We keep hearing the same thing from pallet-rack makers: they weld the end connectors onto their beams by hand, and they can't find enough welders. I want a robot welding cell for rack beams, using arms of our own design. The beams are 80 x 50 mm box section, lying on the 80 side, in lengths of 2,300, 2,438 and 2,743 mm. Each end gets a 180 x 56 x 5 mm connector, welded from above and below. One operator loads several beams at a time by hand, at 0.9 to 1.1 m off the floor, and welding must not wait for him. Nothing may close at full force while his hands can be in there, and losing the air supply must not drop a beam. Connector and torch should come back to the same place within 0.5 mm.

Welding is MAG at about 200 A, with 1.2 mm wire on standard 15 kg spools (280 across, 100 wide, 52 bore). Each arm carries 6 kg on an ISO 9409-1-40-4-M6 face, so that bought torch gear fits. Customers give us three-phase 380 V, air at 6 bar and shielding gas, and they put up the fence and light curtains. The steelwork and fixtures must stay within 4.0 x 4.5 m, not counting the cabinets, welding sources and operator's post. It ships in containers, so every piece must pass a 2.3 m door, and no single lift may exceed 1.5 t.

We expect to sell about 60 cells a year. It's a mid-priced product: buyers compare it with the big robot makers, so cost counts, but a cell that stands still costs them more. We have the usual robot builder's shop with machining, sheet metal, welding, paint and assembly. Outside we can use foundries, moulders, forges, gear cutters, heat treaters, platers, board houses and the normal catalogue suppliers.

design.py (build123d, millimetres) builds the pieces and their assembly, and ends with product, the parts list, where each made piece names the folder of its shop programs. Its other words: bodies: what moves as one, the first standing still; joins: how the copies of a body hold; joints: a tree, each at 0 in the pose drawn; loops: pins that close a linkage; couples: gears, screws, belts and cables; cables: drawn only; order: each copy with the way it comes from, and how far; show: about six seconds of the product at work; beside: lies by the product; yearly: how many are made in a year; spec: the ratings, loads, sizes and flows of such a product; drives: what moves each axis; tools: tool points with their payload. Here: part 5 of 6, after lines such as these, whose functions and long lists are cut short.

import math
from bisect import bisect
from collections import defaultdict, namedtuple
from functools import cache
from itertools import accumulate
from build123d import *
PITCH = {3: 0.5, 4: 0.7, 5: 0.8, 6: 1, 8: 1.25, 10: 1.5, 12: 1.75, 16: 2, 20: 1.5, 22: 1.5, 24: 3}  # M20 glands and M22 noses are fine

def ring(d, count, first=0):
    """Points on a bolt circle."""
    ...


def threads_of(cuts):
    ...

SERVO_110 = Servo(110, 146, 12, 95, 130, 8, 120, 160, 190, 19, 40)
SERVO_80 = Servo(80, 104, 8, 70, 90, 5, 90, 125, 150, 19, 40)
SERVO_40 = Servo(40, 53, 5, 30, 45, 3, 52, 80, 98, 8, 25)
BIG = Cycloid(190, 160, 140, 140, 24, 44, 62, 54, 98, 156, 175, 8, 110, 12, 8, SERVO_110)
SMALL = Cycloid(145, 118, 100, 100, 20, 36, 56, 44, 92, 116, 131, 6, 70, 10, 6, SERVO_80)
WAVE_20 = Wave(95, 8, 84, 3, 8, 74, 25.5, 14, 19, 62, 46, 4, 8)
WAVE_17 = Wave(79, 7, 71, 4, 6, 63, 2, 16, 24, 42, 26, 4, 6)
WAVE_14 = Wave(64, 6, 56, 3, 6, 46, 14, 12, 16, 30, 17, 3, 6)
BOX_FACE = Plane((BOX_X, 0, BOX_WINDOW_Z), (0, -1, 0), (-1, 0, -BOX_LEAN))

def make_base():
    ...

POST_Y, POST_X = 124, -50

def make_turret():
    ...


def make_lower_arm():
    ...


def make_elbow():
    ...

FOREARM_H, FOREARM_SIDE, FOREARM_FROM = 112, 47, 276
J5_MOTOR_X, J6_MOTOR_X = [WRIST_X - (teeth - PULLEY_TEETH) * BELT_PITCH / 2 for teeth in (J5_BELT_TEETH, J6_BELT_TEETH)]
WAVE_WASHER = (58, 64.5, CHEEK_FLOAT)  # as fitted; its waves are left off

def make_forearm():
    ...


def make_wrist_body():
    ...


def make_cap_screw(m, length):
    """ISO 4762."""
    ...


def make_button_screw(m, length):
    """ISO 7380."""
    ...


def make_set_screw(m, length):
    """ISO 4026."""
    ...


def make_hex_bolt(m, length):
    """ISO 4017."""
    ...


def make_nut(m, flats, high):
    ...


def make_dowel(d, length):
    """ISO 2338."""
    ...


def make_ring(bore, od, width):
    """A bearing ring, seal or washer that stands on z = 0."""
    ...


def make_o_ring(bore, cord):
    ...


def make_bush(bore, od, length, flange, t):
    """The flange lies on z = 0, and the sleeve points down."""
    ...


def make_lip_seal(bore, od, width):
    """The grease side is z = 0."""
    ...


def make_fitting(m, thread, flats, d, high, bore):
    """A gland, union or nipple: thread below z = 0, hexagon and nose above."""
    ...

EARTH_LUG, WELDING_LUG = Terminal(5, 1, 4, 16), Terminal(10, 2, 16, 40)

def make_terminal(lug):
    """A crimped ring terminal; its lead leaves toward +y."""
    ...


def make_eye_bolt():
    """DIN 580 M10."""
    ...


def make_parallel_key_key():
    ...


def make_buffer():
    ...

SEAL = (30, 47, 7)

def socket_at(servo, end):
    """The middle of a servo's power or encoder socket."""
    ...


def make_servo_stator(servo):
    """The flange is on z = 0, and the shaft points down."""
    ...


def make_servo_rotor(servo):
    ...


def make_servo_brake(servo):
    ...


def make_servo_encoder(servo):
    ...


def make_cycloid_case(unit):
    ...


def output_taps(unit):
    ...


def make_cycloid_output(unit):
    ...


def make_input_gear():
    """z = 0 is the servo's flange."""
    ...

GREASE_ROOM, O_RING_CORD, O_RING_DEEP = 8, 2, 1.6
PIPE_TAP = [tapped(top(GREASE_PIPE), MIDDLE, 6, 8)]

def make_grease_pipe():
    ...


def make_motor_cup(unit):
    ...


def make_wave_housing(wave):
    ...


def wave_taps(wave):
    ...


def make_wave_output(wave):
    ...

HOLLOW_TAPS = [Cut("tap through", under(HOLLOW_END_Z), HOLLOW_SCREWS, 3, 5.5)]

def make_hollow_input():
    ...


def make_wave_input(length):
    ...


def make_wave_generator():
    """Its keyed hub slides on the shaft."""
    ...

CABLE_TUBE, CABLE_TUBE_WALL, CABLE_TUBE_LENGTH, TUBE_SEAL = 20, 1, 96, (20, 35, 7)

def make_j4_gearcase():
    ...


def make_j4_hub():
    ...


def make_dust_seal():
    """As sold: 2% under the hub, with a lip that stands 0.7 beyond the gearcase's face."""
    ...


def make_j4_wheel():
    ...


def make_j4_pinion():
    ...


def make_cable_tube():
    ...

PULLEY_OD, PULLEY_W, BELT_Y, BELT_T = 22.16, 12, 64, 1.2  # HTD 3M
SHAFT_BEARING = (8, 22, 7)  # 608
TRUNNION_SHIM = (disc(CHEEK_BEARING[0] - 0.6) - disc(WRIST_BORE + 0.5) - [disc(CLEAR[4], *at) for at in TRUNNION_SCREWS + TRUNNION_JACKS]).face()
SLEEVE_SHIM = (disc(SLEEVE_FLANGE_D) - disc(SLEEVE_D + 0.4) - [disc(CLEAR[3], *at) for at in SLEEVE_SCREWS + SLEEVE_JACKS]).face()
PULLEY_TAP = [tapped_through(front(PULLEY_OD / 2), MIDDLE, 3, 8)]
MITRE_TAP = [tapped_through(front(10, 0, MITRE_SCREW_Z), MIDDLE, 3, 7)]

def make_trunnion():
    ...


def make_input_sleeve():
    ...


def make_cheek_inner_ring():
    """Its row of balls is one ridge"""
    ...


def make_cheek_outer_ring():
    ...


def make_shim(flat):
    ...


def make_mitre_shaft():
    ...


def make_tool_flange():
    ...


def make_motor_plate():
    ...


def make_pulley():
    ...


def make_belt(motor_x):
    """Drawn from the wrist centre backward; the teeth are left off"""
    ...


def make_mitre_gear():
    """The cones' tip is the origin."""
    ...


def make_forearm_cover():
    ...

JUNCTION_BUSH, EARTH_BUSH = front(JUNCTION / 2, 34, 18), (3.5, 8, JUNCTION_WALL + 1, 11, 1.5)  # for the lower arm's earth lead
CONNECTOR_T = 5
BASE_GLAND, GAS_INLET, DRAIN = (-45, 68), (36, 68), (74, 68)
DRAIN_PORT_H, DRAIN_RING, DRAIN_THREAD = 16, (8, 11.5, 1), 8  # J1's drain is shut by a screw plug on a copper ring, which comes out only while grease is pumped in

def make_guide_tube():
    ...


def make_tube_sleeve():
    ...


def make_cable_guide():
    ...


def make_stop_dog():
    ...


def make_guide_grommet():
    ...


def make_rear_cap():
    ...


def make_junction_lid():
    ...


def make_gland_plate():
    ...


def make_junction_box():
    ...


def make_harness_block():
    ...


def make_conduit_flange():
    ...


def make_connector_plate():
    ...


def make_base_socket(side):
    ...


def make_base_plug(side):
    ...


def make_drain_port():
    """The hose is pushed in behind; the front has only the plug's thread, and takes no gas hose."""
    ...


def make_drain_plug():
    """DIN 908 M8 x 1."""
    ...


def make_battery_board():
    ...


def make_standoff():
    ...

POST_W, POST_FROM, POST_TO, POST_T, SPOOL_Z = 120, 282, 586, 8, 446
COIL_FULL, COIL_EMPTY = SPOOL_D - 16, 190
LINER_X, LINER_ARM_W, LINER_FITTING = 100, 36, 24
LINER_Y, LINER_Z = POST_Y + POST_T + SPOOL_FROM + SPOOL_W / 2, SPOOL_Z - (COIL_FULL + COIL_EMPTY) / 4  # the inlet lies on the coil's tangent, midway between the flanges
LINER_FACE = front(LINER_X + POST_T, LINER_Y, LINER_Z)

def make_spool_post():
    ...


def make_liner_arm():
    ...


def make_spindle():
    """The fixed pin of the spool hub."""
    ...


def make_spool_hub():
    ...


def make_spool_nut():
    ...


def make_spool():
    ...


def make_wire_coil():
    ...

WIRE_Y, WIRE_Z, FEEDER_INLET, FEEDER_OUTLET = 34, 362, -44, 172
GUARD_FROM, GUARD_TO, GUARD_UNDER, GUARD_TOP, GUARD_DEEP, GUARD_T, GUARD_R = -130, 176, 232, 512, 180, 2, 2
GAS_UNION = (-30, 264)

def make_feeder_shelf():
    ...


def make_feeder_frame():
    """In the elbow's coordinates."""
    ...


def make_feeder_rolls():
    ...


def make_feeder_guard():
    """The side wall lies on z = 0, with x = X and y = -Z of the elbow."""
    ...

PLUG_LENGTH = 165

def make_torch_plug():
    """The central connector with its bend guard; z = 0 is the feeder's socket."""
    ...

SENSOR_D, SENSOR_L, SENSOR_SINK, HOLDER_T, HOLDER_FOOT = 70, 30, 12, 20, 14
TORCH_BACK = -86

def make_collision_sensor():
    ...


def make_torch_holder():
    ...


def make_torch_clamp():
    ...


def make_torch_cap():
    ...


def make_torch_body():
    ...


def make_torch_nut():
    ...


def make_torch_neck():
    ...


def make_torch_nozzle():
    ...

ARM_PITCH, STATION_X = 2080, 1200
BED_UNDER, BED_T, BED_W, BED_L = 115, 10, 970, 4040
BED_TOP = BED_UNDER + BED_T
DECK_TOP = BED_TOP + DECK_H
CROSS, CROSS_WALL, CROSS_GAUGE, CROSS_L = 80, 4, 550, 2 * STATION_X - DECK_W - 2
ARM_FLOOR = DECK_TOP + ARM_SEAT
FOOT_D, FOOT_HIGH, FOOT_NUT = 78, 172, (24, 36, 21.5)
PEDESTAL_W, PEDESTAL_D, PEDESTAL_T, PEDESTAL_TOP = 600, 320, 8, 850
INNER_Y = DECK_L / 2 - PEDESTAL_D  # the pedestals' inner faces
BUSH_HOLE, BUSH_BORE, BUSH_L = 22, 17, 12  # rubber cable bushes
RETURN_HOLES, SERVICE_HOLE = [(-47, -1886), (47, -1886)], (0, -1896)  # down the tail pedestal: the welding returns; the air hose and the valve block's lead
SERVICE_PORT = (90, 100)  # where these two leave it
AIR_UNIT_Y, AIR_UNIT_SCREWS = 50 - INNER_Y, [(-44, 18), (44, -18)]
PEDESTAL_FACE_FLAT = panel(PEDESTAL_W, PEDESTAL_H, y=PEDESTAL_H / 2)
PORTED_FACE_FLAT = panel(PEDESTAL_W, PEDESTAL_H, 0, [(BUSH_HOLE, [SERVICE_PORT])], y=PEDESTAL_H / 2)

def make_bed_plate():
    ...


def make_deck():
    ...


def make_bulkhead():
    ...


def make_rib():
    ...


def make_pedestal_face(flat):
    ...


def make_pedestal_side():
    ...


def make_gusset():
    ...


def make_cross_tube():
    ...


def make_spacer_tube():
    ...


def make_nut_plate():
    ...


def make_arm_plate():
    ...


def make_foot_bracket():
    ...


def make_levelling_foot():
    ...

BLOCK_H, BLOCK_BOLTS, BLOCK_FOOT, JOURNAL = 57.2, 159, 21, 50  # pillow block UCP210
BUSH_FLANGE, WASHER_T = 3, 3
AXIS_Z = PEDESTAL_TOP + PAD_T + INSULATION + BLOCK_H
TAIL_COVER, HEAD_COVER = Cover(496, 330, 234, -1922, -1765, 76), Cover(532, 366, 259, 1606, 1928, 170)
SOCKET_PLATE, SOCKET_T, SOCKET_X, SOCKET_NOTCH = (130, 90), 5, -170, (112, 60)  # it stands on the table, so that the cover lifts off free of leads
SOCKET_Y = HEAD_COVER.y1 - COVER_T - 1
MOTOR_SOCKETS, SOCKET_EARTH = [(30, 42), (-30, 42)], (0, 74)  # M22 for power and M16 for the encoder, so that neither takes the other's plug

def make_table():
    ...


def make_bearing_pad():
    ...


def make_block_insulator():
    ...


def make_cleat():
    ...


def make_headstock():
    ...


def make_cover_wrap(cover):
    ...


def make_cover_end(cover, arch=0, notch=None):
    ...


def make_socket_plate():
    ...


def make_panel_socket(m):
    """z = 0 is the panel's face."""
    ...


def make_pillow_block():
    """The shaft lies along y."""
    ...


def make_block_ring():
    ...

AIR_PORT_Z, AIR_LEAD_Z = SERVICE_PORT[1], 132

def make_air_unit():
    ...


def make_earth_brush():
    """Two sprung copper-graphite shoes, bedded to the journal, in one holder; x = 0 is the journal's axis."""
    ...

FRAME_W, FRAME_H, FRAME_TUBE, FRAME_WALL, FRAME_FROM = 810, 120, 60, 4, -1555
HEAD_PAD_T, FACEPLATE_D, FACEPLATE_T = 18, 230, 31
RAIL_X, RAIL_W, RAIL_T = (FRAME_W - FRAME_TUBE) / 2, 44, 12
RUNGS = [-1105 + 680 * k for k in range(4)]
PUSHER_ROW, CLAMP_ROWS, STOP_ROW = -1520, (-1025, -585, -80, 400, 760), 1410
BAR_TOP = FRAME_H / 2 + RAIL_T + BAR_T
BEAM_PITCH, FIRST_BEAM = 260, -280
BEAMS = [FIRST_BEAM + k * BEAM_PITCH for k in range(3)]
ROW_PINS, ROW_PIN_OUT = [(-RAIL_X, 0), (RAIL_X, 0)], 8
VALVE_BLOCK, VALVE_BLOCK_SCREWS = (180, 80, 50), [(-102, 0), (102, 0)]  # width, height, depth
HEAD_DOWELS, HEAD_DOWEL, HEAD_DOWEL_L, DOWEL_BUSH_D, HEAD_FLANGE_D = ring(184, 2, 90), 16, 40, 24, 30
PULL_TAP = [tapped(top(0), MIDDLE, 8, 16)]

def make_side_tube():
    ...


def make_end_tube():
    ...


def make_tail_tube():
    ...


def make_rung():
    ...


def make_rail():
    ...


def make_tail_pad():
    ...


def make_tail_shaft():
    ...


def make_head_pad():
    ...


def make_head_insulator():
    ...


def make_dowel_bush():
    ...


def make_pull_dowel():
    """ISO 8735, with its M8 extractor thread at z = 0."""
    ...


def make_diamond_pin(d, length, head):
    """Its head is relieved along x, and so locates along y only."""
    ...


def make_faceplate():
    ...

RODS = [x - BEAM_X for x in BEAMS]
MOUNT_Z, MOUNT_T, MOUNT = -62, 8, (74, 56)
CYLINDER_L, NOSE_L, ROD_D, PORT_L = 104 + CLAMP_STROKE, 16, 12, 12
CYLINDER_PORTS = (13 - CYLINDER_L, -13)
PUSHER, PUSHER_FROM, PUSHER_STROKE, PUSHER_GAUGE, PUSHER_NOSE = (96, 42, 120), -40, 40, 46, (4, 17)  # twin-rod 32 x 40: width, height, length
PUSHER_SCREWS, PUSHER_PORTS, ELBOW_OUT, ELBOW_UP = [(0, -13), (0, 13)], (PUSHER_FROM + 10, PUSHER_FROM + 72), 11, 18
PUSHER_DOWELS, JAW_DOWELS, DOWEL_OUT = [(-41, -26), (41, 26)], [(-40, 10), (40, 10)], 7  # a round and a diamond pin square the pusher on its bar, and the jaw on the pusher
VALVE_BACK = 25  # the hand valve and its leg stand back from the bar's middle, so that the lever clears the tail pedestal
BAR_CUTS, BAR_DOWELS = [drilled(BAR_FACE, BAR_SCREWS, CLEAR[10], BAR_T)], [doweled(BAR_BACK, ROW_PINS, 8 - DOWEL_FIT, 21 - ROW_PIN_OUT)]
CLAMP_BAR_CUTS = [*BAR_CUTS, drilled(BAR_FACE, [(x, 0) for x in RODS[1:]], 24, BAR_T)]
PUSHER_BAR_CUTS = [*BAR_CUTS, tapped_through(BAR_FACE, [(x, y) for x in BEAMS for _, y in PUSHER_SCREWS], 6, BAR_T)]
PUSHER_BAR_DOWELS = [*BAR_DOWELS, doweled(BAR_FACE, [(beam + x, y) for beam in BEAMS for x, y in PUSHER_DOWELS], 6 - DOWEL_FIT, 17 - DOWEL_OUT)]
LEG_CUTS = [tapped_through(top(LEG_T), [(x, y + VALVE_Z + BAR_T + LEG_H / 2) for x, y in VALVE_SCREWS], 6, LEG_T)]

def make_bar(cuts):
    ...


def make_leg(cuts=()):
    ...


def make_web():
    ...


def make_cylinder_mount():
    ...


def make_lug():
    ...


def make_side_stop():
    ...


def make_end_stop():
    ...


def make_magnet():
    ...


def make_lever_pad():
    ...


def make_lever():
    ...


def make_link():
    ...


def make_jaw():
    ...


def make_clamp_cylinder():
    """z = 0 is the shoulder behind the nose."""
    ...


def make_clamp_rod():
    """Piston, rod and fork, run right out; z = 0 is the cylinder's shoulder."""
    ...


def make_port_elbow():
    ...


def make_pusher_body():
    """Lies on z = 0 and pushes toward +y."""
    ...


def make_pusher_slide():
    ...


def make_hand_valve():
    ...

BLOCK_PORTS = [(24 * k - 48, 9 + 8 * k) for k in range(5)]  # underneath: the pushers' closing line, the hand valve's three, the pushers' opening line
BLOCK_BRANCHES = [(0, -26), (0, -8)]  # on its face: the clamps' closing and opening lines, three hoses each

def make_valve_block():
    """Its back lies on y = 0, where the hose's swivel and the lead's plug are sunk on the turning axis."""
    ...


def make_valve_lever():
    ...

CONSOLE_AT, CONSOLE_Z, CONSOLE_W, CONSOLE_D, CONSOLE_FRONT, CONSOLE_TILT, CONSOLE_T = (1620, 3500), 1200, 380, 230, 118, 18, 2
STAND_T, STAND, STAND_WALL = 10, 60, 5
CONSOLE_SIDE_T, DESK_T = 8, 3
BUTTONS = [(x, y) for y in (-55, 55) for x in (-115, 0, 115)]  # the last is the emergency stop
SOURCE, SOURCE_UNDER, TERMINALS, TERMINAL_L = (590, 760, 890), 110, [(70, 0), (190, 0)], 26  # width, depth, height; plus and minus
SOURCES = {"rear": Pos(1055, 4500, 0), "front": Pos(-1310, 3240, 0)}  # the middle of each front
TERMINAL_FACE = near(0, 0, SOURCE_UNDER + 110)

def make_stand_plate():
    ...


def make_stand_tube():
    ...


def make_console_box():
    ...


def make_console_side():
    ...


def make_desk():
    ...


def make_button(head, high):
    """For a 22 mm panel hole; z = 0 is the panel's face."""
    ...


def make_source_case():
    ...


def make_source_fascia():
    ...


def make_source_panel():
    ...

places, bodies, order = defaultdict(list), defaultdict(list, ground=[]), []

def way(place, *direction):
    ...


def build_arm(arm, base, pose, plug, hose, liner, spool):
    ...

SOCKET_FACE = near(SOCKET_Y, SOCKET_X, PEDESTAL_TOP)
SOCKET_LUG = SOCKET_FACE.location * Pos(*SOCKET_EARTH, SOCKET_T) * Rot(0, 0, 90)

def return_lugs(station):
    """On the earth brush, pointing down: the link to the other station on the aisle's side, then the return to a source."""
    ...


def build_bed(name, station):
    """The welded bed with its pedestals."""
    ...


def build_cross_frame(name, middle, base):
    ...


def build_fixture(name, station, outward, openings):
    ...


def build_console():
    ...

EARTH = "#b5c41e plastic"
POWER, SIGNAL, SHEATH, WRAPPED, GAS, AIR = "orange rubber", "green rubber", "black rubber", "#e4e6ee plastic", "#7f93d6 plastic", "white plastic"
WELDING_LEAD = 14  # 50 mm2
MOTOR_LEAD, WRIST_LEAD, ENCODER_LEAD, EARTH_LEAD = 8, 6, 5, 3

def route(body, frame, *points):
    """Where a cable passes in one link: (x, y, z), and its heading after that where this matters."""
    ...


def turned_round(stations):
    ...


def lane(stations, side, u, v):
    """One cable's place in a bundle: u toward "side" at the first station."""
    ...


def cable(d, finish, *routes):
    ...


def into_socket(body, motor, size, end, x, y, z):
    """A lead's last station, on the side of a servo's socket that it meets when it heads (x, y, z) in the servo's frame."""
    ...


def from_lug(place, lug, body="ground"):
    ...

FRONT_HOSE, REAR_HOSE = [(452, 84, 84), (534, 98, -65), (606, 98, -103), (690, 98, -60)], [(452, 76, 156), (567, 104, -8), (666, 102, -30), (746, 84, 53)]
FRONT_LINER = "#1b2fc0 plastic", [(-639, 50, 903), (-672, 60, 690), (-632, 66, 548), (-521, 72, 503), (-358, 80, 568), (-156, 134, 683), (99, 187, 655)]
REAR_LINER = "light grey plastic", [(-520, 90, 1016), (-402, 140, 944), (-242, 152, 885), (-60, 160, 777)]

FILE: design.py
def wire_torch(arm, turret, elbow, forearm, face, torch, hose, liner, spool):
    j1, j3, j4, j6 = [f"{arm} J{k}" for k in (1, 3, 4, 6)]
    slack = route(j4, forearm, *hose)
    cable(20, SHEATH, route(j3, elbow, (FEEDER_OUTLET + PLUG_LENGTH, WIRE_Y, WIRE_Z, 1, 0, 0)), slack, route(j6, torch, (TORCH_BACK - 66, -72, -52), (TORCH_BACK, 0, 0, 1, 0, 0)))
    cable(4, SHEATH, route(j3, elbow, (124, 18, 312, 0, 1, 0), (160, 82, 312), (280, 86, 320)), lane(slack, Vector(way(forearm, 0, 1, 0)), 12, 0),
          route(j6, face, (SENSOR_D / 2, 0, SENSOR_L / 2, -1, 0.5, 0.5)))
    finish, droop = liner
    cable(6, finish, route(j3, elbow, (FEEDER_INLET, WIRE_Y, WIRE_Z, -1, 0, 0), (-170, WIRE_Y, 345), (-290, WIRE_Y + 6, 270)),
          route(j1, turret, *droop, (266, LINER_Y, 466, 0, 0, -1)), route(j1, turret * LINER_FACE.location, (0, 0, LINER_FITTING, 0, 0, -1), (0, 0, 0, 0, 0, -1)))
    y, z = GAS_UNION
    cable(6, SHEATH, route(j3, elbow, (100, y, z + 26, 1, 0, 0), (GUARD_TO - 12, y, z, 1, 0, 0), (GUARD_TO + 22, y, z, 1, 0, 0), (264, y + 6, z - 18), (286, y + 40, z - 18), (250, WIRE_Y, z + 16),
                           (FEEDER_OUTLET + 56, WIRE_Y, WIRE_Z - 19, 0, 0, 1)))  # gas from the feeder's valve to the torch
    if spool:
        cable(1.2, "copper", route(j1, turret, (LINER_X, LINER_Y, LINER_Z), (POST_X + 16, LINER_Y, SPOOL_Z - COIL_FULL / 2 + 1)))

def wire_fixture(name, station, outward, motor, valve, manifold):
    body, axis = f"{name} fixture", station * Pos(0, 0, AXIS_Z)
    level, inside = axis * Pos(0, 0, BAR_TOP), SOCKET_Y - 48
    for (d, finish, end), (x, z) in zip(((MOTOR_LEAD, POWER, SERVO_110.stator), (ENCODER_LEAD, SIGNAL, SERVO_110.encoder)), MOTOR_SOCKETS):
        x, z = x + SOCKET_X, z + PEDESTAL_TOP
        cable(d, finish, route("ground", station, (x, inside, z, 0, -1, 0), (x + 30, inside - 50, z + 20)), route("ground", motor, (-78, -52, socket_at(SERVO_110, end).Z - 6)), into_socket("ground", motor, SERVO_110, end, 0, 1, 0))
    x, z = MOTOR_SOCKETS[0]
    cable(EARTH_LEAD, EARTH, from_lug(station * SOCKET_LUG, EARTH_LUG), route("ground", station * SOCKET_FACE.location, (-32, SOCKET_EARTH[1], 26), (-8, SOCKET_EARTH[1] - 6, 66), (x - 8, z + 14, 72), (x - 2, z + 6, 48, 0, 0, -1)))

    # Air and the valve block's lead rise inside the tail pedestal and lie on the turning axis, where they only twist
    (port_x, port_z), (_, hole_y) = SERVICE_PORT, SERVICE_HOLE
    for d, finish, z, aside in ((8, AIR, AIR_PORT_Z, -3), (5, SHEATH, AIR_LEAD_Z, 4)):
        cable(d, finish, route("ground", station * Pos(0, 0, DECK_TOP), (40, AIR_UNIT_Y, z, 1, 0, 0), (port_x + aside, -INNER_Y, port_z, 0, -1, 0), (port_x + aside, -INNER_Y - 40, port_z, 0, -1, 0)),
              route("ground", station, (aside, hole_y, PEDESTAL_TOP - 200, 0, 0, 1), (aside, hole_y, AXIS_Z - 28, 0, 0, 1), (aside, hole_y + 28, AXIS_Z, 0, 1, 0)), route(body, manifold, (aside, PORT_L, 0, 0, 1, 0)))

    def handed(frame, *points):
        return route(body, frame, *[(outward * p[0], *p[1:3], *([outward * p[3], *p[4:]] if p[3:] else [])) for p in points])

    def from_block(k):
        """From a port under the valve block to the frame's outer side."""
        (x, y), low = BLOCK_PORTS[k], -FRAME_H / 2 - 10
        return route(body, manifold, (x, y, -(VALVE_BLOCK[1] + PORT_L) / 2, 0, 0, -1), (x + 24 * outward, y, low, outward, 0, 0)) + handed(manifold, (FRAME_W / 2 - 10, y + VALVE_BACK, low, 1, 0, 0))

    # The hand valve only pilots the block. All hoses on the fixture are two-layer, spatter-proof tube
    cable(6, AIR, from_block(1), route(body, valve, (0, -33 - PORT_L, 13, 0, 1, 0)))
    for k, u in ((2, -16), (3, 16)):
        cable(6, AIR, from_block(k), handed(manifold, *[(441, BLOCK_PORTS[k][1] + VALVE_BACK, z, 0, 0, 1) for z in (-24, 56)]), route(body, valve, (-outward * u, 33 + PORT_L, 13, 0, -1, 0)))
    for line, port_y in enumerate(PUSHER_PORTS):
        y, high = PUSHER_ROW + port_y, PUSHER[1] / 2 + ELBOW_UP
        inner, middle, outer = [beam + PUSHER[0] / 2 + ELBOW_OUT for beam in BEAMS]
        cable(6, AIR, from_block(4 * line), handed(manifold, (452, BLOCK_PORTS[4 * line][1] + VALVE_BACK + 8, -14, 0, 0, 1)), handed(level, (416, y + VALVE_BACK + 8, 58), (outer, y + 4, high, -0.4, 0, -1)))
        for a, b, u in ((outer, middle, -4), (middle, inner, 4)):
            cable(6, AIR, handed(level, (a, y + u, high, -0.3, 0, 1), ((a + b) / 2, y + u, 112, -1, 0, 0), (b, y + u, high, -0.3, 0, -1)))

    # Each column of clamps has a closing and an opening hose; they pass under the frame between the lanes, clear of the torches
    for line, (_, branch_z) in enumerate(BLOCK_BRANCHES):
        z, low = MOUNT_Z + CYLINDER_PORTS[line], 8 * line - 170
        for n, (rod_x, between) in enumerate(zip(RODS, (-RAIL_X, *[beam + BEAM_PITCH / 2 for beam in BEAMS[:2]]))):
            x, side = rod_x - 27, math.copysign(1, between)
            cable(6, AIR, handed(manifold, (8 * n - 8, VALVE_BLOCK[2] + PORT_L, branch_z, 0, 1, 0)),
                  handed(level, (side * 60, PUSHER_ROW + 112 + 7 * n, low, side, 0, 0), (between - side * 30, PUSHER_ROW + 112 + 7 * n, low, side, 0, 0), (between, PUSHER_ROW + 150 + 7 * n, low, 0, 1, 0),
                         (between, RUNGS[0] - 130, low, 0, 1, 0), (x, RUNGS[0], min(z, -110) - 12), (x, CLAMP_ROWS[0] - 7, z, 0, 1, 0.6)))
            for a, b in zip(CLAMP_ROWS, CLAMP_ROWS[1:]):
                cable(6, AIR, handed(level, (x, a + 7, z, 0, 1, -0.6), (x, (a + b) / 2, z - 60), (x, b - 7, z, 0, 1, 0.6)))


def wire_console(floor, desk):
    for (x, y), (u, v) in zip(BUTTONS, ring(7, len(BUTTONS), 30)):
        cable(3, SHEATH, route("ground", desk, (x, y, DESK_T - 48, 0, 0, -1)),
              route("ground", floor, (u, v, CONSOLE_Z + 6, 0, 0, -1), (u, v - 6, STAND_T + 110, 0, 0, -1), (u, STAND / 2 - 9, STAND_T + 70 + v, 0, 1, 0), (u, STAND / 2 + 24, STAND_T + 70 + v, 0, 1, 0)))


def wire_sources():
    """Welding leads lie under the beds. Each brush takes one return, and a link joins the two, so no current passes through the steelwork"""
    lying, (hole_x, hole_y) = WELDING_LEAD / 2 + 1, RETURN_HOLES[1]

    def from_brush(side, k):
        """Down the tail pedestal to the floor."""
        station, x = STATIONS["right" if side > 0 else "left"], side * hole_x * (2 * k - 1)
        return from_lug(return_lugs(station)[k], WELDING_LUG) + route("ground", station, (x, hole_y, PEDESTAL_TOP, 0, 0, -1), (x, hole_y, BED_UNDER - 10, 0, 0, -1), (x, hole_y + 100, lying, 0, 1, 0))

    y = CROSS / 2 - CROSS_GAUGE / 2 - 16
    left, right = [from_brush(side, 0) + route("ground", Pos(), (side * 950, y, lying, -side, 0, 0), (side * 560, y, BED_TOP - lying, -side, 0, 0)) for side in (-1, 1)]
    cable(WELDING_LEAD, SHEATH, left, turned_round(right))
    for (arm, source), side in zip(SOURCES.items(), (1, -1)):
        base = BASES[arm]
        plus, minus = [route("ground", source * TERMINAL_FACE.location, (x, z, TERMINAL_L, 0, 0, 1), (x, z - 80, TERMINAL_L + 60, 0, -1, 0.1)) for x, z in TERMINALS]
        behind = base.position.Y + (CROSS_GAUGE + CROSS) / 2 + (120 if side > 0 else 12)
        over = [(0, behind + 90, 170), (45, behind + 40, 360)] if side > 0 else [(-262, behind, 100), (-206, behind + 12, 190, 0, 0, 1), (-206, 285, ARM_FLOOR + lying + 6, 0, -1, 0), (-204, -190, ARM_FLOOR + lying, 0, -1, 0), (-186, -320, 296), (-116, -372, 384)]
        cable(WELDING_LEAD, SHEATH, plus, route("ground", Pos(), (source.position.X + 70, source.position.Y - 240, lying, 0, -1, 0), (side * 1000, behind + 150, lying, -side, -1, 0), (side * 700, behind, 96), (side * 450, behind, 100), *over),
              route("ground", base * BOX_FACE.location, (*BASE_GLAND, CONNECTOR_T + 24, 0, 0, -1), (*BASE_GLAND, CONNECTOR_T, 0, 0, -1)))
        cable(WELDING_LEAD, SHEATH, minus, route("ground", Pos(), (source.position.X + 190, source.position.Y - 240, lying, 0, -1, 0)), turned_round(from_brush(side, 1)))


LEFT_CLAMPS = ((0, 18, 0), (18, 45, 0), (0, 18, 0), (0, 45, 0), (0, 39, 18))
RIGHT_CLAMPS = ((5, 26, 50), (4, 20, 50), (4, 32, 50), (4, 47, 41), (26, 29, 50))
FRONT_POSE, REAR_POSE = (-90, -37, 0, 0, 0, 0), (-80, -35, 4.5, 0, -10, 0)
STATIONS = {"left": Pos(-STATION_X, ARM_PITCH / 2, 0), "right": Pos(STATION_X, ARM_PITCH / 2, 0)}
BASES = {"front": Pos(0, 0, ARM_FLOOR) * Rot(0, 0, 90), "rear": Pos(0, ARM_PITCH, ARM_FLOOR) * Rot(0, 0, -90)}


@cache
def lay_out():
    for name, station in STATIONS.items():
        build_bed(name, station)
    for name, base in BASES.items():
        build_cross_frame(name, Pos(0, base.position.Y, 0), base)
    build_fixture("left", STATIONS["left"], -1, LEFT_CLAMPS)
    build_fixture("right", STATIONS["right"], 1, RIGHT_CLAMPS)
    build_arm("front", BASES["front"], FRONT_POSE, "Black torch plug", FRONT_HOSE, FRONT_LINER, spool=False)
    build_arm("rear", BASES["rear"], REAR_POSE, "Red torch plug", REAR_HOSE, REAR_LINER, spool=True)
    build_console()
    wire_sources()


def placed(piece, shape):
    return [place * shape for place in places[piece]]


if __name__ == "__main__":
    lay_out()
    assembly = Compound(children=[
        *placed("Bed plate", make_bed_plate()),  # Bed plate
        *placed("Deck", make_deck()),  # Deck
        *placed("Bulkhead", make_bulkhead()),  # Bulkhead
        *placed("Rib", make_rib()),  # Rib
        *placed("Pedestal face", make_pedestal_face(PEDESTAL_FACE_FLAT)),  # Pedestal face
        *placed("Ported face", make_pedestal_face(PORTED_FACE_FLAT)),  # Ported face
        *placed("Pedestal side", make_pedestal_side()),  # Pedestal side
        *placed("Gusset", make_gusset()),  # Gusset
        *placed("Table", make_table()),  # Table
        *placed("Bearing pad", make_bearing_pad()),  # Bearing pad
        *placed("Socket plate", make_socket_plate()),  # Socket plate
        *placed("Headstock", make_headstock()),  # Headstock
        *placed("Cleat", make_cleat()),  # Cleat
        *placed("Cross tube", make_cross_tube()),  # Cross tube
        *placed("Spacer tube", make_spacer_tube()),  # Spacer tube
        *placed("Nut plate", make_nut_plate()),  # Nut plate
        *placed("Foot bracket", make_foot_bracket()),  # Foot bracket
        *placed("Arm plate", make_arm_plate()),  # Arm plate
        *placed("Side tube", make_side_tube()),  # Side tube
        *placed("End tube", make_end_tube()),  # End tube
        *placed("Tail tube", make_tail_tube()),  # Tail tube
        *placed("Rung", make_rung()),  # Rung
        *placed("Tail pad", make_tail_pad()),  # Tail pad
        *placed("Head pad", make_head_pad()),  # Head pad
        *placed("Rail", make_rail()),  # Rail
        *placed("Tail shaft", make_tail_shaft()),  # Tail shaft
        *placed("Faceplate", make_faceplate()),  # Faceplate
        *placed("Head insulator", make_head_insulator()),  # Head insulator
        *placed("Block insulator", make_block_insulator()),  # Block insulator
        *placed("Dowel bush", make_dowel_bush()),  # Dowel bush
        *placed("Clamp bar", make_bar(CLAMP_BAR_CUTS + BAR_DOWELS)),  # Clamp bar
        *placed("Pusher bar", make_bar(PUSHER_BAR_CUTS + PUSHER_BAR_DOWELS)),  # Pusher bar
        *placed("Stop bar", make_bar(BAR_CUTS + BAR_DOWELS)),  # Stop bar
        *placed("Leg", make_leg()),  # Leg
        *placed("Valve leg", make_leg(LEG_CUTS)),  # Valve leg
        *placed("Web", make_web()),  # Web
        *placed("Cylinder mount", make_cylinder_mount()),  # Cylinder mount
        *placed("Lug", make_lug()),  # Lug
        *placed("Side stop", make_side_stop()),  # Side stop
        *placed("End stop", make_end_stop()),  # End stop
        *placed("Lever", make_lever()),  # Lever
        *placed("Lever pad", make_lever_pad()),  # Lever pad
        *placed("Link", make_link()),  # Link
        *placed("Jaw", make_jaw()),  # Jaw
        *placed("Tail cover wrap", make_cover_wrap(TAIL_COVER)),  # Tail cover wrap
        *placed("Tail cover end", make_cover_end(TAIL_COVER)),  # Tail cover end
        *placed("Tail cover arch", make_cover_end(TAIL_COVER, TAIL_COVER.arch)),  # Tail cover arch
        *placed("Head cover wrap", make_cover_wrap(HEAD_COVER)),  # Head cover wrap
        *placed("Head cover end", make_cover_end(HEAD_COVER, 0, SOCKET_NOTCH)),  # Head cover end
        *placed("Head cover arch", make_cover_end(HEAD_COVER, HEAD_COVER.arch)),  # Head cover arch
        *placed("Stand plate", make_stand_plate()),  # Stand plate
        *placed("Stand tube", make_stand_tube()),  # Stand tube
        *placed("Console box", make_console_box()),  # Console box
        *placed("Console side", make_console_side()),  # Console side
        *placed("Desk", make_desk()),  # Desk
        *placed("Connector plate", make_connector_plate()),  # Connector plate
        *placed("Base", make_base()),  # Base
        *placed("Turret", make_turret()),  # Turret
        *placed("Lower arm", make_lower_arm()),  # Lower arm
        *placed("Elbow", make_elbow()),  # Elbow
        *placed("Forearm", make_forearm()),  # Forearm
        *placed("Wrist body", make_wrist_body()),  # Wrist body
        *placed("Forearm cover", make_forearm_cover()),  # Forearm cover
        *placed("J4 gearcase", make_j4_gearcase()),  # J4 gearcase
        *placed("J4 hub", make_j4_hub()),  # J4 hub
        *placed("Junction lid", make_junction_lid()),  # Junction lid
        *placed("Rear cap", make_rear_cap()),  # Rear cap
        *placed("Gland plate", make_gland_plate()),  # Gland plate
        *placed("Feeder shelf", make_feeder_shelf()),  # Feeder shelf
        *placed("Junction box", make_junction_box()),  # Junction box
        *placed("Motor cup 190", make_motor_cup(BIG)),  # Motor cup 190
        *placed("Motor cup 145", make_motor_cup(SMALL)),  # Motor cup 145
        *placed("Cable tube", make_cable_tube()),  # Cable tube
        *placed("J4 wheel", make_j4_wheel()),  # J4 wheel
        *placed("J4 pinion", make_j4_pinion()),  # J4 pinion
        *placed("Mitre shaft", make_mitre_shaft()),  # Mitre shaft
        *placed("Trunnion", make_trunnion()),  # Trunnion
        *placed("Input sleeve", make_input_sleeve()),  # Input sleeve
        *placed("Trunnion shim", make_shim(TRUNNION_SHIM)),  # Trunnion shim
        *placed("Sleeve shim", make_shim(SLEEVE_SHIM)),  # Sleeve shim
        *placed("Tool flange", make_tool_flange()),  # Tool flange
        *placed("Guide tube", make_guide_tube()),  # Guide tube
        *placed("Stop dog", make_stop_dog()),  # Stop dog
        *placed("Motor plate", make_motor_plate()),  # Motor plate
        *placed("Cable guide", make_cable_guide()),  # Cable guide
        *placed("Spool post", make_spool_post()),  # Spool post
        *placed("Liner arm", make_liner_arm()),  # Liner arm
        *placed("Torch holder", make_torch_holder()),  # Torch holder
        *placed("Torch clamp", make_torch_clamp()),  # Torch clamp
        *placed("Torch cap", make_torch_cap()),  # Torch cap
        *placed("Feeder guard", make_feeder_guard()),  # Feeder guard
        *placed("Battery board", make_battery_board()),  # Battery board
        *placed("Servo 110 stator", make_servo_stator(SERVO_110)),  # Servo 110 stator
        *placed("Servo 110 rotor", make_servo_rotor(SERVO_110)),  # Servo 110 rotor
        *placed("Servo 110 brake", make_servo_brake(SERVO_110)),  # Servo 110 brake
        *placed("Servo 110 encoder", make_servo_encoder(SERVO_110)),  # Servo 110 encoder
        *placed("Servo 80 stator", make_servo_stator(SERVO_80)),  # Servo 80 stator
        *placed("Servo 80 rotor", make_servo_rotor(SERVO_80)),  # Servo 80 rotor
        *placed("Servo 80 brake", make_servo_brake(SERVO_80)),  # Servo 80 brake
        *placed("Servo 80 encoder", make_servo_encoder(SERVO_80)),  # Servo 80 encoder
        *placed("Servo 40 stator", make_servo_stator(SERVO_40)),  # Servo 40 stator
        *placed("Servo 40 rotor", make_servo_rotor(SERVO_40)),  # Servo 40 rotor
        *placed("Servo 40 brake", make_servo_brake(SERVO_40)),  # Servo 40 brake
        *placed("Servo 40 encoder", make_servo_encoder(SERVO_40)),  # Servo 40 encoder
        *placed("Reducer 190 case", make_cycloid_case(BIG)),  # Reducer 190 case
        *placed("Reducer 190 output", make_cycloid_output(BIG)),  # Reducer 190 output
        *placed("Reducer 190 input gear", make_input_gear()),  # Reducer 190 input gear
        *placed("O ring 140", make_o_ring(BIG.spigot, O_RING_CORD)),  # O ring 140
        *placed("Reducer 145 case", make_cycloid_case(SMALL)),  # Reducer 145 case
        *placed("Reducer 145 output", make_cycloid_output(SMALL)),  # Reducer 145 output
        *placed("Reducer 145 input gear", make_input_gear()),  # Reducer 145 input gear
        *placed("O ring 100", make_o_ring(SMALL.spigot, O_RING_CORD)),  # O ring 100
        *placed("Strain wave 20 housing", make_wave_housing(WAVE_20)),  # Strain wave 20 housing
        *placed("Strain wave 20 output", make_wave_output(WAVE_20)),  # Strain wave 20 output
        *placed("Strain wave 20 input", make_hollow_input()),  # Strain wave 20 input
        *placed("Strain wave 17 housing", make_wave_housing(WAVE_17)),  # Strain wave 17 housing
        *placed("Strain wave 17 output", make_wave_output(WAVE_17)),  # Strain wave 17 output
        *placed("Strain wave 17 input", make_wave_input(BELT_Y + PULLEY_W / 2 - FOREARM_SIDE - WAVE_17.flange)),  # Strain wave 17 input
        *placed("Strain wave 14 housing", make_wave_housing(WAVE_14)),  # Strain wave 14 housing
        *placed("Strain wave 14 output", make_wave_output(WAVE_14)),  # Strain wave 14 output
        *placed("Strain wave 14 input", make_wave_generator()),  # Strain wave 14 input
        *placed("Lip seal", make_lip_seal(*SEAL)),  # Lip seal
        *placed("Tube seal", make_lip_seal(*TUBE_SEAL)),  # Tube seal
        *placed("Dust seal", make_dust_seal()),  # Dust seal
        *placed("Cheek bearing outer ring", make_cheek_outer_ring()),  # Cheek bearing outer ring
        *placed("Cheek bearing inner ring", make_cheek_inner_ring()),  # Cheek bearing inner ring
        *placed("Wave washer", make_ring(*WAVE_WASHER)),  # Wave washer
        *placed("Shaft bearing outer ring", make_ring(12.5, *SHAFT_BEARING[1:])),  # Shaft bearing outer ring
        *placed("Shaft bearing inner ring", make_ring(SHAFT_BEARING[0], 12.4, SHAFT_BEARING[2])),  # Shaft bearing inner ring
        *placed("Pulley", make_pulley()),  # Pulley
        *placed("Belt J5", make_belt(J5_MOTOR_X)),  # Belt J5
        *placed("Belt J6", make_belt(J6_MOTOR_X)),  # Belt J6
        *placed("Mitre gear", make_mitre_gear()),  # Mitre gear
        *placed("Parallel key", make_parallel_key_key()),  # Parallel key
        *placed("Grease nipple", make_fitting(6, 6, 7, 6, 10, 2)),  # Grease nipple
        *placed("Grease pipe", make_grease_pipe()),  # Grease pipe
        *placed("Buffer", make_buffer()),  # Buffer
        *placed("Gland", make_fitting(20, 9, 24, 23, 24, WELDING_LEAD)),  # Gland
        *placed("Union", make_fitting(12, 9, 17, 16, 20, 6)),  # Union
        *placed("Drain port", make_drain_port()),  # Drain port
        *placed("Drain ring", make_ring(*DRAIN_RING)),  # Drain ring
        *placed("Drain plug", make_drain_plug()),  # Drain plug
        *placed("Gas union", make_fitting(12, 9, 17, 12, 20, 6)),  # Gas union
        *placed("Liner fitting", make_fitting(12, 9, 17, 16, LINER_FITTING, 6)),  # Liner fitting
        *placed("Eye bolt", make_eye_bolt()),  # Eye bolt
        *placed("Guide grommet", make_guide_grommet()),  # Guide grommet
        *placed("Cable bush", make_bush(BUSH_BORE, BUSH_HOLE, BUSH_L, BUSH_HOLE + 6, 2)),  # Cable bush
        *placed("Earth bush", make_bush(*EARTH_BUSH)),  # Earth bush
        *placed("Tube sleeve", make_tube_sleeve()),  # Tube sleeve
        *placed("Earth lug", make_terminal(EARTH_LUG)),  # Earth lug
        *placed("Welding lug", make_terminal(WELDING_LUG)),  # Welding lug
        *placed("Insulating bush M12", make_bush(12.5, 16, HEAD_PAD_T - 1, HEAD_FLANGE_D, BUSH_FLANGE)),  # Insulating bush M12
        *placed("Insulating bush M16", make_bush(16.5, 19, BLOCK_FOOT - 1, 34, BUSH_FLANGE)),  # Insulating bush M16
        *placed("Cylinder nut", make_nut(22, 30, NOSE_L - MOUNT_T)),  # Cylinder nut
        *placed("Pull dowel", make_pull_dowel()),  # Pull dowel
        *placed("Diamond pin", make_diamond_pin(8, 20, ROW_PIN_OUT)),  # Diamond pin
        *placed("Diamond pin 6x16", make_diamond_pin(6, 16, DOWEL_OUT)),  # Diamond pin 6x16
        *placed("Diamond pin 4x12", make_diamond_pin(4, 12, 6)),  # Diamond pin 4x12
        *placed("Conduit flange", make_conduit_flange()),  # Conduit flange
        *placed("Harness block", make_harness_block()),  # Harness block
        *placed("Motor socket", make_panel_socket(22)),  # Motor socket
        *placed("Encoder socket", make_panel_socket(16)),  # Encoder socket
        *placed("Encoder socket nut", make_nut(16, 22, 5)),  # Encoder socket nut
        *placed("Air unit", make_air_unit()),  # Air unit
        *placed("Valve block", make_valve_block()),  # Valve block
        *placed("Base socket", make_base_socket(1)),  # Base socket
        *placed("Base plug", make_base_plug(1)),  # Base plug
        *placed("Signal socket", make_base_socket(-1)),  # Signal socket
        *placed("Signal plug", make_base_plug(-1)),  # Signal plug
        *placed("Standoff", make_standoff()),  # Standoff
        *placed("Spool spindle", make_spindle()),  # Spool spindle
        *placed("Spool hub", make_spool_hub()),  # Spool hub
        *placed("Spool nut", make_spool_nut()),  # Spool nut
        *placed("Spool", make_spool()),  # Spool
        *placed("Wire coil", make_wire_coil()),  # Wire coil
        *placed("Feeder frame", make_feeder_frame()),  # Feeder frame
        *placed("Feeder rolls", make_feeder_rolls()),  # Feeder rolls
        *placed("Black torch plug", make_torch_plug()),  # Black torch plug
        *placed("Red torch plug", make_torch_plug()),  # Red torch plug
        *placed("Collision sensor", make_collision_sensor()),  # Collision sensor
        *placed("Torch body", make_torch_body()),  # Torch body
        *placed("Torch nut", make_torch_nut()),  # Torch nut
        *placed("Torch neck", make_torch_neck()),  # Torch neck
        *placed("Torch nozzle", make_torch_nozzle()),  # Torch nozzle
        *placed("Levelling foot", make_levelling_foot()),  # Levelling foot
        *placed("Pillow block", make_pillow_block()),  # Pillow block
        *placed("Pillow block ring", make_block_ring()),  # Pillow block ring
        *placed("Earth brush", make_earth_brush()),  # Earth brush
        *placed("Clamp cylinder", make_clamp_cylinder()),  # Clamp cylinder
        *placed("Clamp rod", make_clamp_rod()),  # Clamp rod
        *placed("Pusher body", make_pusher_body()),  # Pusher body
        *placed("Pusher slide", make_pusher_slide()),  # Pusher slide
        *placed("Port elbow", make_port_elbow()),  # Port elbow
        *placed("Pot magnet", make_magnet()),  # Pot magnet
        *placed("Hand valve", make_hand_valve()),  # Hand valve
        *placed("Valve lever", make_valve_lever()),  # Valve lever
        *placed("Green button", make_button(24, 14)),  # Green button
        *placed("Red button", make_button(24, 14)),  # Red button
        *placed("Emergency stop", make_button(40, 36)),  # Emergency stop
        *placed("Button nut", make_nut(22, 27, 7)),  # Button nut
        *placed("Welding source case", make_source_case()),  # Welding source case
        *placed("Welding source fascia", make_source_fascia()),  # Welding source fascia
        *placed("Welding source panel", make_source_panel()),  # Welding source panel
        *placed("Nut M24", make_nut(*FOOT_NUT)),  # Nut M24
        *placed("Nut M12", make_nut(12, 18, 6)),  # Nut M12
        *placed("Washer M12", make_ring(13, HEAD_FLANGE_D, WASHER_T)),  # Washer M12
        *placed("Spring washer M12", make_ring(13, 29, WASHER_T)),  # Spring washer M12
        *placed("Washer M16", make_ring(17, 30, WASHER_T)),  # Washer M16
        *placed("Bolt M12x50", make_hex_bolt(12, 50)),  # Bolt M12x50
        *placed("Bolt M16x30", make_hex_bolt(16, 30)),  # Bolt M16x30
        *placed("Bolt M16x50", make_hex_bolt(16, 50)),  # Bolt M16x50
        *placed("Button screw M5x12", make_button_screw(5, 12)),  # Button screw M5x12
        *placed("Button screw M6x12", make_button_screw(6, 12)),  # Button screw M6x12
        *placed("Dowel 4x12", make_dowel(4, 12)),  # Dowel 4x12
        *placed("Dowel 6x16", make_dowel(6, 16)),  # Dowel 6x16
        *placed("Dowel 6x20", make_dowel(6, 20)),  # Dowel 6x20
        *placed("Dowel 8x20", make_dowel(8, 20)),  # Dowel 8x20
        *placed("Dowel 8x24", make_dowel(8, 24)),  # Dowel 8x24
        *placed("Dowel 12x30", make_dowel(12, 30)),  # Dowel 12x30
        *placed("Screw M3x6", make_cap_screw(3, 6)),  # Screw M3x6
        *placed("Screw M3x8", make_cap_screw(3, 8)),  # Screw M3x8
        *placed("Screw M3x10", make_cap_screw(3, 10)),  # Screw M3x10
        *placed("Screw M3x12", make_cap_screw(3, 12)),  # Screw M3x12
        *placed("Screw M3x16", make_cap_screw(3, 16)),  # Screw M3x16
        *placed("Screw M4x10", make_cap_screw(4, 10)),  # Screw M4x10
        *placed("Screw M4x12", make_cap_screw(4, 12)),  # Screw M4x12
        *placed("Screw M4x16", make_cap_screw(4, 16)),  # Screw M4x16
        *placed("Screw M4x30", make_cap_screw(4, 30)),  # Screw M4x30
        *placed("Screw M5x6", make_cap_screw(5, 6)),  # Screw M5x6
        *placed("Screw M5x10", make_cap_screw(5, 10)),  # Screw M5x10
        *placed("Screw M5x16", make_cap_screw(5, 16)),  # Screw M5x16
        *placed("Screw M5x90", make_cap_screw(5, 90)),  # Screw M5x90
        *placed("Screw M6x10", make_cap_screw(6, 10)),  # Screw M6x10
        *placed("Screw M6x16", make_cap_screw(6, 16)),  # Screw M6x16
        *placed("Screw M6x20", make_cap_screw(6, 20)),  # Screw M6x20
        *placed("Screw M6x25", make_cap_screw(6, 25)),  # Screw M6x25
        *placed("Screw M6x30", make_cap_screw(6, 30)),  # Screw M6x30
        *placed("Screw M6x35", make_cap_screw(6, 35)),  # Screw M6x35
        *placed("Screw M6x45", make_cap_screw(6, 45)),  # Screw M6x45
        *placed("Screw M6x50", make_cap_screw(6, 50)),  # Screw M6x50
        *placed("Screw M8x25", make_cap_screw(8, 25)),  # Screw M8x25
        *placed("Screw M8x45", make_cap_screw(8, 45)),  # Screw M8x45
        *placed("Screw M10x12", make_cap_screw(10, 12)),  # Screw M10x12
        *placed("Screw M10x20", make_cap_screw(10, 20)),  # Screw M10x20
        *placed("Screw M10x30", make_cap_screw(10, 30)),  # Screw M10x30
        *placed("Screw M10x45", make_cap_screw(10, 45)),  # Screw M10x45
        *placed("Screw M12x25", make_cap_screw(12, 25)),  # Screw M12x25

        *placed("Screw M12x30", make_cap_screw(12, 30)),  # Screw M12x30
        *placed("Screw M12x35", make_cap_screw(12, 35)),  # Screw M12x35
        *placed("Screw M12x40", make_cap_screw(12, 40)),  # Screw M12x40
        *placed("Screw M12x55", make_cap_screw(12, 55)),  # Screw M12x55
        *placed("Screw M16x40", make_cap_screw(16, 40)),  # Screw M16x40
        *placed("Set screw M3x4", make_set_screw(3, 4)),  # Set screw M3x4
        *placed("Set screw M6x6", make_set_screw(6, 6)),  # Set screw M6x6
        *placed("Set screw M8x8", make_set_screw(8, 8)),  # Set screw M8x8
        *placed("Set screw M10x10", make_set_screw(10, 10)),  # Set screw M10x10
    ])


# ================================================================ PRODUCT
IRON, A356, ALUMINIUM, S235, LAMINATE = "ductile iron", "aluminium A356", "aluminium 6061-T6", "mild steel S235", "phenolic laminate"
CREAM, BLUE, YELLOW, GREY, BLACK = "#e9e1cd paint", "#0a5fd8 paint", "#efc908 paint", "#b0aaa4 paint", "blackened steel"


def made(name, material, finish):
    return {"folder": name.lower().replace(" ", "_"), "material": material, "finish": finish}


def unit(name, material, finish, grams, threads=()):
    return {"bought": name, "material": material, "finish": finish, "grams": grams, **({"threads": list(threads)} if threads else {})}


def thread(male, d, start, end, pitch=None):
    return {"male": male, "d": d, "pitch": pitch or PITCH[d], "from": start, "to": end}


def male(d, length):
    return [thread(True, d, [0, 0, 0], [0, 0, -length])]


SERVO_NAMES = {110: "AC servo motor 1.8 kW 6 N m 3000 rpm (3500 peak) 220 V, 110 flange, with 24 V 10 N m brake and 17-bit absolute encoder",
               80: "AC servo motor 750 W 2.4 N m 3000 rpm (5000 peak) 220 V, 80 flange, with 24 V 3.2 N m brake and 17-bit absolute encoder",
               40: "AC servo motor 100 W 0.32 N m 3000 rpm (6000 peak) 220 V, 40 flange, with shaft seal, 24 V 0.32 N m brake and 17-bit absolute encoder"}
REDUCER_190, REDUCER_145 = "two-stage cycloidal reducer 190, 121 to 1, 600 N m, with main bearings and input gear", "two-stage cycloidal reducer 145, 121 to 1, 245 N m, with main bearings and input gear"
WAVE_NAMES = {20: "strain wave reducer with tapped hollow input shaft and sealed crossed roller, size 20, ratio 50, 25 N m", 17: "strain wave reducer, flat unit 17 with input shaft and crossed roller, 80 to 1, 22 N m",
              14: "strain wave reducer, unit 14 with keyed wave generator and crossed roller, 50 to 1, 5.4 N m"}
TORCH_NAME, FEEDER_NAME = "robot MIG torch 350 A, air-cooled, 50 degree neck", "four-roll wire feeder 24 V 80 W with gas valve and insulating base, 0.8 to 1.6 mm"
CYLINDER_NAME, PUSHER_NAME = "round air cylinder 32 x 50 with fork end, magnetic piston, 480 N at 6 bar", "twin-rod air cylinder 32 x 40, magnetic piston, dowel holes in body and end plate, 960 N at 6 bar"
CONNECTOR_NAME = "heavy-duty connector size 10 B, three modules of 3 x 40 A + 4 x 10 A, earth, pins in the bulkhead housing, coded, hood with latches"
SIGNAL_NAME = "heavy-duty connector size 10 B, 42 poles 10 A, sleeves in the bulkhead housing, coded, hood with latches"
SOURCE_NAME = "MAG welding source 350 A, 3 x 380 V, on castors"
HUB_NAME, BLOCK_NAME, VALVE_NAME = "spool hub 52 with drag brake", "UCP210 insert ball bearing in a cast foot housing", "rotary hand lever valve 4/3 with detent and silencer, G1/4"
SPOOL_NAME = "spool of 1.2 mm welding wire, 15 kg"

pieces = {
    "Bed plate": made("Bed plate", S235, BLUE),
    "Deck": made("Deck", S235, BLUE),
    "Bulkhead": made("Bulkhead", S235, BLUE),
    "Rib": made("Rib", S235, BLUE),
    "Pedestal face": made("Pedestal face", S235, BLUE),
    "Ported face": made("Ported face", S235, BLUE),
    "Pedestal side": made("Pedestal side", S235, BLUE),
    "Gusset": made("Gusset", S235, BLUE),
    "Table": made("Table", S235, BLUE),
    "Bearing pad": made("Bearing pad", S235, BLUE),
    "Socket plate": made("Socket plate", S235, BLUE),
    "Headstock": made("Headstock", S235, BLUE),
    "Cleat": made("Cleat", S235, BLUE),
    "Cross tube": made("Cross tube", S235, BLUE),
    "Spacer tube": made("Spacer tube", S235, BLUE),
    "Nut plate": made("Nut plate", S235, BLUE),
    "Foot bracket": made("Foot bracket", S235, BLUE),
    "Arm plate": made("Arm plate", S235, BLUE),
    "Side tube": made("Side tube", S235, YELLOW),
    "End tube": made("End tube", S235, YELLOW),
    "Tail tube": made("Tail tube", S235, YELLOW),
    "Rung": made("Rung", S235, YELLOW),
    "Tail pad": made("Tail pad", S235, YELLOW),
    "Head pad": made("Head pad", S235, YELLOW),
    "Rail": made("Rail", S235, "bright steel"),
    "Tail shaft": made("Tail shaft", "steel C45", BLACK),
    "Faceplate": made("Faceplate", "steel C45", BLACK),
    "Head insulator": made("Head insulator", LAMINATE, "brown plastic"),
    "Block insulator": made("Block insulator", LAMINATE, "brown plastic"),
    "Dowel bush": made("Dowel bush", LAMINATE, "brown plastic"),
    "Clamp bar": made("Clamp bar", S235, BLACK),
    "Pusher bar": made("Pusher bar", S235, BLACK),
    "Stop bar": made("Stop bar", S235, BLACK),
    "Leg": made("Leg", S235, BLACK),
    "Valve leg": made("Valve leg", S235, BLACK),
    "Web": made("Web", S235, BLACK),
    "Cylinder mount": made("Cylinder mount", S235, BLACK),
    "Lug": made("Lug", S235, BLACK),
    "Side stop": made("Side stop", S235, BLACK),
    "End stop": made("End stop", S235, BLACK),
    "Lever": made("Lever", "steel C45", BLACK),
    "Lever pad": made("Lever pad", "steel C45", BLACK),
    "Link": made("Link", "steel C45", BLACK),
    "Jaw": made("Jaw", "steel C45", BLACK),
    "Tail cover wrap": made("Tail cover wrap", "steel DC01", GREY),
    "Tail cover end": made("Tail cover end", "steel DC01", GREY),
    "Tail cover arch": made("Tail cover arch", "steel DC01", GREY),
    "Head cover wrap": made("Head cover wrap", "steel DC01", GREY),
    "Head cover end": made("Head cover end", "steel DC01", GREY),
    "Head cover arch": made("Head cover arch", "steel DC01", GREY),
    "Stand plate": made("Stand plate", S235, CREAM),
    "Stand tube": made("Stand tube", S235, CREAM),
    "Console box": made("Console box", S235, CREAM),
    "Console side": made("Console side", S235, CREAM),
    "Desk": made("Desk", S235, "#3a3c3e paint"),
    "Connector plate": made("Connector plate", S235, "#3a3c3e paint"),
    "Base": made("Base", IRON, "#414a58 paint"),
    "Turret": made("Turret", IRON, CREAM),
    "Lower arm": made("Lower arm", IRON, CREAM),
    "Elbow": made("Elbow", A356, CREAM),
    "Forearm": made("Forearm", A356, CREAM),
    "Wrist body": made("Wrist body", A356, CREAM),
    "Forearm cover": made("Forearm cover", A356, CREAM),
    "J4 gearcase": made("J4 gearcase", ALUMINIUM, CREAM),
    "J4 hub": made("J4 hub", ALUMINIUM, CREAM),
    "Junction lid": made("Junction lid", ALUMINIUM, CREAM),
    "Rear cap": made("Rear cap", ALUMINIUM, CREAM),
    "Gland plate": made("Gland plate", ALUMINIUM, CREAM),
    "Feeder shelf": made("Feeder shelf", ALUMINIUM, CREAM),
    "Junction box": made("Junction box", "aluminium 6063-T6", CREAM),
    "Motor cup 190": made("Motor cup 190", ALUMINIUM, "aluminium"),
    "Motor cup 145": made("Motor cup 145", ALUMINIUM, "aluminium"),
    "Cable tube": made("Cable tube", "stainless steel 304", "stainless steel"),
    "J4 wheel": made("J4 wheel", "alloy steel 42CrMo4", BLACK),
    "J4 pinion": made("J4 pinion", "alloy steel 42CrMo4", BLACK),
    "Mitre shaft": made("Mitre shaft", "alloy steel 42CrMo4", BLACK),
    "Trunnion": made("Trunnion", "steel C45", BLACK),
    "Input sleeve": made("Input sleeve", "steel C45", BLACK),
    "Trunnion shim": made("Trunnion shim", "steel DC01", "bright steel"),
    "Sleeve shim": made("Sleeve shim", "steel DC01", "bright steel"),
    "Tool flange": made("Tool flange", "steel C45", BLACK),
    "Guide tube": made("Guide tube", "steel C45", BLACK),
    "Stop dog": made("Stop dog", "steel C45", BLACK),
    "Motor plate": made("Motor plate", S235, "zinc steel"),
    "Cable guide": made("Cable guide", S235, "zinc steel"),
    "Spool post": made("Spool post", S235, "black paint"),
    "Liner arm": made("Liner arm", S235, "black paint"),
    "Torch holder": made("Torch holder", ALUMINIUM, "black"),
    "Torch clamp": made("Torch clamp", ALUMINIUM, "black"),
    "Torch cap": made("Torch cap", ALUMINIUM, "black"),
    "Feeder guard": made("Feeder guard", "stainless steel 304", "stainless steel"),
    "Battery board": made("Battery board", "FR4", "green"),
    "Servo 110 stator": unit(SERVO_NAMES[110], "aluminium, electrical steel and copper", "black paint", 4300),
    "Servo 110 rotor": unit(SERVO_NAMES[110], "steel and magnets", "bright steel", 1500, [thread(False, 6, [0, 0, -SERVO_110.shaft_length], [0, 0, 18 - SERVO_110.shaft_length])]),
    "Servo 110 brake": unit(SERVO_NAMES[110], "steel and copper", "black paint", 1400),
    "Servo 110 encoder": unit(SERVO_NAMES[110], "plastic and glass", "black plastic", 300),
    "Servo 80 stator": unit(SERVO_NAMES[80], "aluminium, electrical steel and copper", "black paint", 2000),
    "Servo 80 rotor": unit(SERVO_NAMES[80], "steel and magnets", "bright steel", 700, [thread(False, 6, [0, 0, -SERVO_80.shaft_length], [0, 0, 18 - SERVO_80.shaft_length])]),
    "Servo 80 brake": unit(SERVO_NAMES[80], "steel and copper", "black paint", 750),
    "Servo 80 encoder": unit(SERVO_NAMES[80], "plastic and glass", "black plastic", 150),
    "Servo 40 stator": unit(SERVO_NAMES[40], "aluminium, electrical steel and copper", "black paint", 330),
    "Servo 40 rotor": unit(SERVO_NAMES[40], "steel and magnets", "bright steel", 110),
    "Servo 40 brake": unit(SERVO_NAMES[40], "steel and copper", "black paint", 150),
    "Servo 40 encoder": unit(SERVO_NAMES[40], "plastic and glass", "black plastic", 60),
    "Reducer 190 case": unit(REDUCER_190, "alloy steel", "blackened steel", 3700),
    "Reducer 190 output": unit(REDUCER_190, "alloy steel", "grey steel", 5000, threads_of(output_taps(BIG))),
    "Reducer 190 input gear": unit(REDUCER_190, "case-hardened steel", "bright steel", 190),
    "O ring 140": unit("O-ring 140 x 2 NBR", "rubber NBR", "black rubber", 2),
    "Reducer 145 case": unit(REDUCER_145, "alloy steel", "blackened steel", 1900),
    "Reducer 145 output": unit(REDUCER_145, "alloy steel", "grey steel", 2300, threads_of(output_taps(SMALL))),
    "Reducer 145 input gear": unit(REDUCER_145, "case-hardened steel", "bright steel", 190),
    "O ring 100": unit("O-ring 100 x 2 NBR", "rubber NBR", "black rubber", 2),
    "Strain wave 20 housing": unit(WAVE_NAMES[20], "alloy steel", "grey steel", 938),
    "Strain wave 20 output": unit(WAVE_NAMES[20], "bearing steel", "bright steel", 276, threads_of(wave_taps(WAVE_20))),
    "Strain wave 20 input": unit(WAVE_NAMES[20], "alloy steel", "bright steel", 120, threads_of(HOLLOW_TAPS)),
    "Strain wave 17 housing": unit(WAVE_NAMES[17], "alloy steel", "grey steel", 340),
    "Strain wave 17 output": unit(WAVE_NAMES[17], "bearing steel", "bright steel", 150, threads_of(wave_taps(WAVE_17))),
    "Strain wave 17 input": unit(WAVE_NAMES[17], "alloy steel", "bright steel", 26),
    "Strain wave 14 housing": unit(WAVE_NAMES[14], "alloy steel", "grey steel", 290),
    "Strain wave 14 output": unit(WAVE_NAMES[14], "bearing steel", "bright steel", 90, threads_of(wave_taps(WAVE_14))),
    "Strain wave 14 input": unit(WAVE_NAMES[14], "alloy steel", "bright steel", 45),
    "Lip seal": unit("rotary shaft seal 30 x 47 x 7, type A, nbr", "rubber NBR", "black rubber", 12),
    "Tube seal": unit("rotary shaft seal 20 x 35 x 7, type A, nbr", "rubber NBR", "black rubber", 10),
    "Dust seal": unit("V-ring dust seal 144, NBR", "rubber NBR", "black rubber", 14),
    "Cheek bearing outer ring": unit("thin section bearing 50 x 65 x 7, radial (6810-2RS)", "bearing steel", "bright steel", 30),
    "Cheek bearing inner ring": unit("thin section bearing 50 x 65 x 7, radial (6810-2RS)", "bearing steel", "bright steel", 22),
    "Wave washer": {**unit("bearing preload wave washer 58 x 64.5 x 0.5, 3.5 high when free, 120 N at 1.5", "spring steel", "blackened steel", 2.5), "flexible": True},
    "Shaft bearing outer ring": {"bought": "BEARING 608"},
    "Shaft bearing inner ring": {"bought": "BEARING 608"},
    "Pulley": unit("timing pulley HTD 3M, 24 teeth, 9 mm belt, bore 8 with keyway, without hub", "aluminium 6061", "aluminium", 11, threads_of(PULLEY_TAP)),
    "Belt J5": {**unit("timing belt round-tooth 3 mm, 9 wide, endless, 375 long, 125 teeth", "rubber", "black rubber", 7), "flexible": True},
    "Belt J6": {**unit("timing belt round-tooth 3 mm, 9 wide, endless, 525 long, 175 teeth", "rubber", "black rubber", 10), "flexible": True},
    "Mitre gear": unit("mitre gear module 1.5, 20 teeth, bore 8 with keyway, hardened", "case-hardened steel", "blackened steel", 42, threads_of(MITRE_TAP)),
    "Parallel key": unit("parallel key DIN6885 A 3 x 3 x 10, steel C45", "steel C45", "bright steel", 0.66),
    "Grease nipple": unit("grease nipple DIN 71412 A M6", "steel", "zinc steel", 3, male(6, 6)),
    "Grease pipe": unit("grease nipple extension M6, 210 long", "steel", "zinc steel", 72, male(6, 6) + threads_of(PIPE_TAP)),
    "Buffer": unit("polyurethane stop buffer 20 x 8, 90 Shore A, M6 stud", "polyurethane and steel", "black plastic", 8, male(6, 6)),
    "Gland": unit("brass cable gland M20 x 1.5", "brass", "nickel", 40, male(20, 9)),
    "Union": unit("push-in bulkhead union M12, 6 mm hose", "brass", "nickel", 22, male(12, 9)),
    "Drain port": unit("bulkhead adaptor M12, push-in for 6 mm hose to a female M8 x 1 port", "brass", "nickel", 22, [*male(12, 9), thread(False, 8, [0, 0, DRAIN_PORT_H], [0, 0, DRAIN_PORT_H - DRAIN_THREAD - 2], 1)]),
    "Drain ring": unit("flat sealing ring DIN 7603 8 x 11.5 x 1, copper, for M8", "copper", "copper", 0.4),
    "Drain plug": unit("screw plug DIN908 M8x1, steel, hexagon socket 4", "steel", "zinc steel", 5.1, [thread(True, 8, [0, 0, 0], [0, 0, -DRAIN_THREAD], 1)]),
    "Gas union": unit("bulkhead gas union M12, 6 mm hose", "brass", "brass", 22, male(12, 9)),
    "Liner fitting": unit("insulating wire liner connector M12 with collet and ceramic inlet, 6 mm liner", "PA6-GF30", "black plastic", 8, male(12, 9)),
    "Eye bolt": unit("eye bolt DIN580 M10, 230 kg", "steel", "zinc steel", 110, male(10, 17)),
    "Guide grommet": unit("open grommet for a 42 hole in 3 mm plate", "rubber NBR", "black rubber", 5),
    "Cable bush": unit("flanged cable grommet for a 22 hole, bore 17", "rubber NBR", "black rubber", 3),
    "Earth bush": unit("flanged cable grommet for an 8 hole, bore 3.5", "rubber NBR", "black rubber", 0.5),
    "Tube sleeve": unit("cable sleeve 42 x 44 x 40 with two lips", "rubber NBR", "black rubber", 7),
    "Earth lug": unit("ring terminal M5, 2.5 mm2", "copper", "tin", 1),
    "Welding lug": unit("ring terminal M10, 50 mm2", "copper", "tin", 22),
    "Insulating bush M12": unit("flanged insulating bush for an M12 bolt, flange 30", LAMINATE, "brown plastic", 4),
    "Insulating bush M16": unit("flanged insulating bush for an M16 bolt", LAMINATE, "brown plastic", 5),
    "Cylinder nut": unit("cylinder mounting nut M22 x 1.5", "steel", "brass", 25, [thread(False, 22, [0, 0, 0], [0, 0, NOSE_L - MOUNT_T])]),
    "Pull dowel": unit("hardened pull dowel 16 m6 x 40 with M8 extractor thread and air flat, ISO 8735", "bearing steel", "bright steel", 56, threads_of(PULL_TAP)),
    "Diamond pin": unit("hardened and ground diamond dowel pin 8 m6 x 20", "bearing steel", "bright steel", 7),
    "Diamond pin 6x16": unit("hardened and ground diamond dowel pin 6 m6 x 16", "bearing steel", "bright steel", 3),
    "Diamond pin 4x12": unit("hardened and ground diamond dowel pin 4 m6 x 12", "bearing steel", "bright steel", 1),
    "Conduit flange": unit("conduit flange for NW 36 corrugated conduit", "PA6", "black plastic", 30),
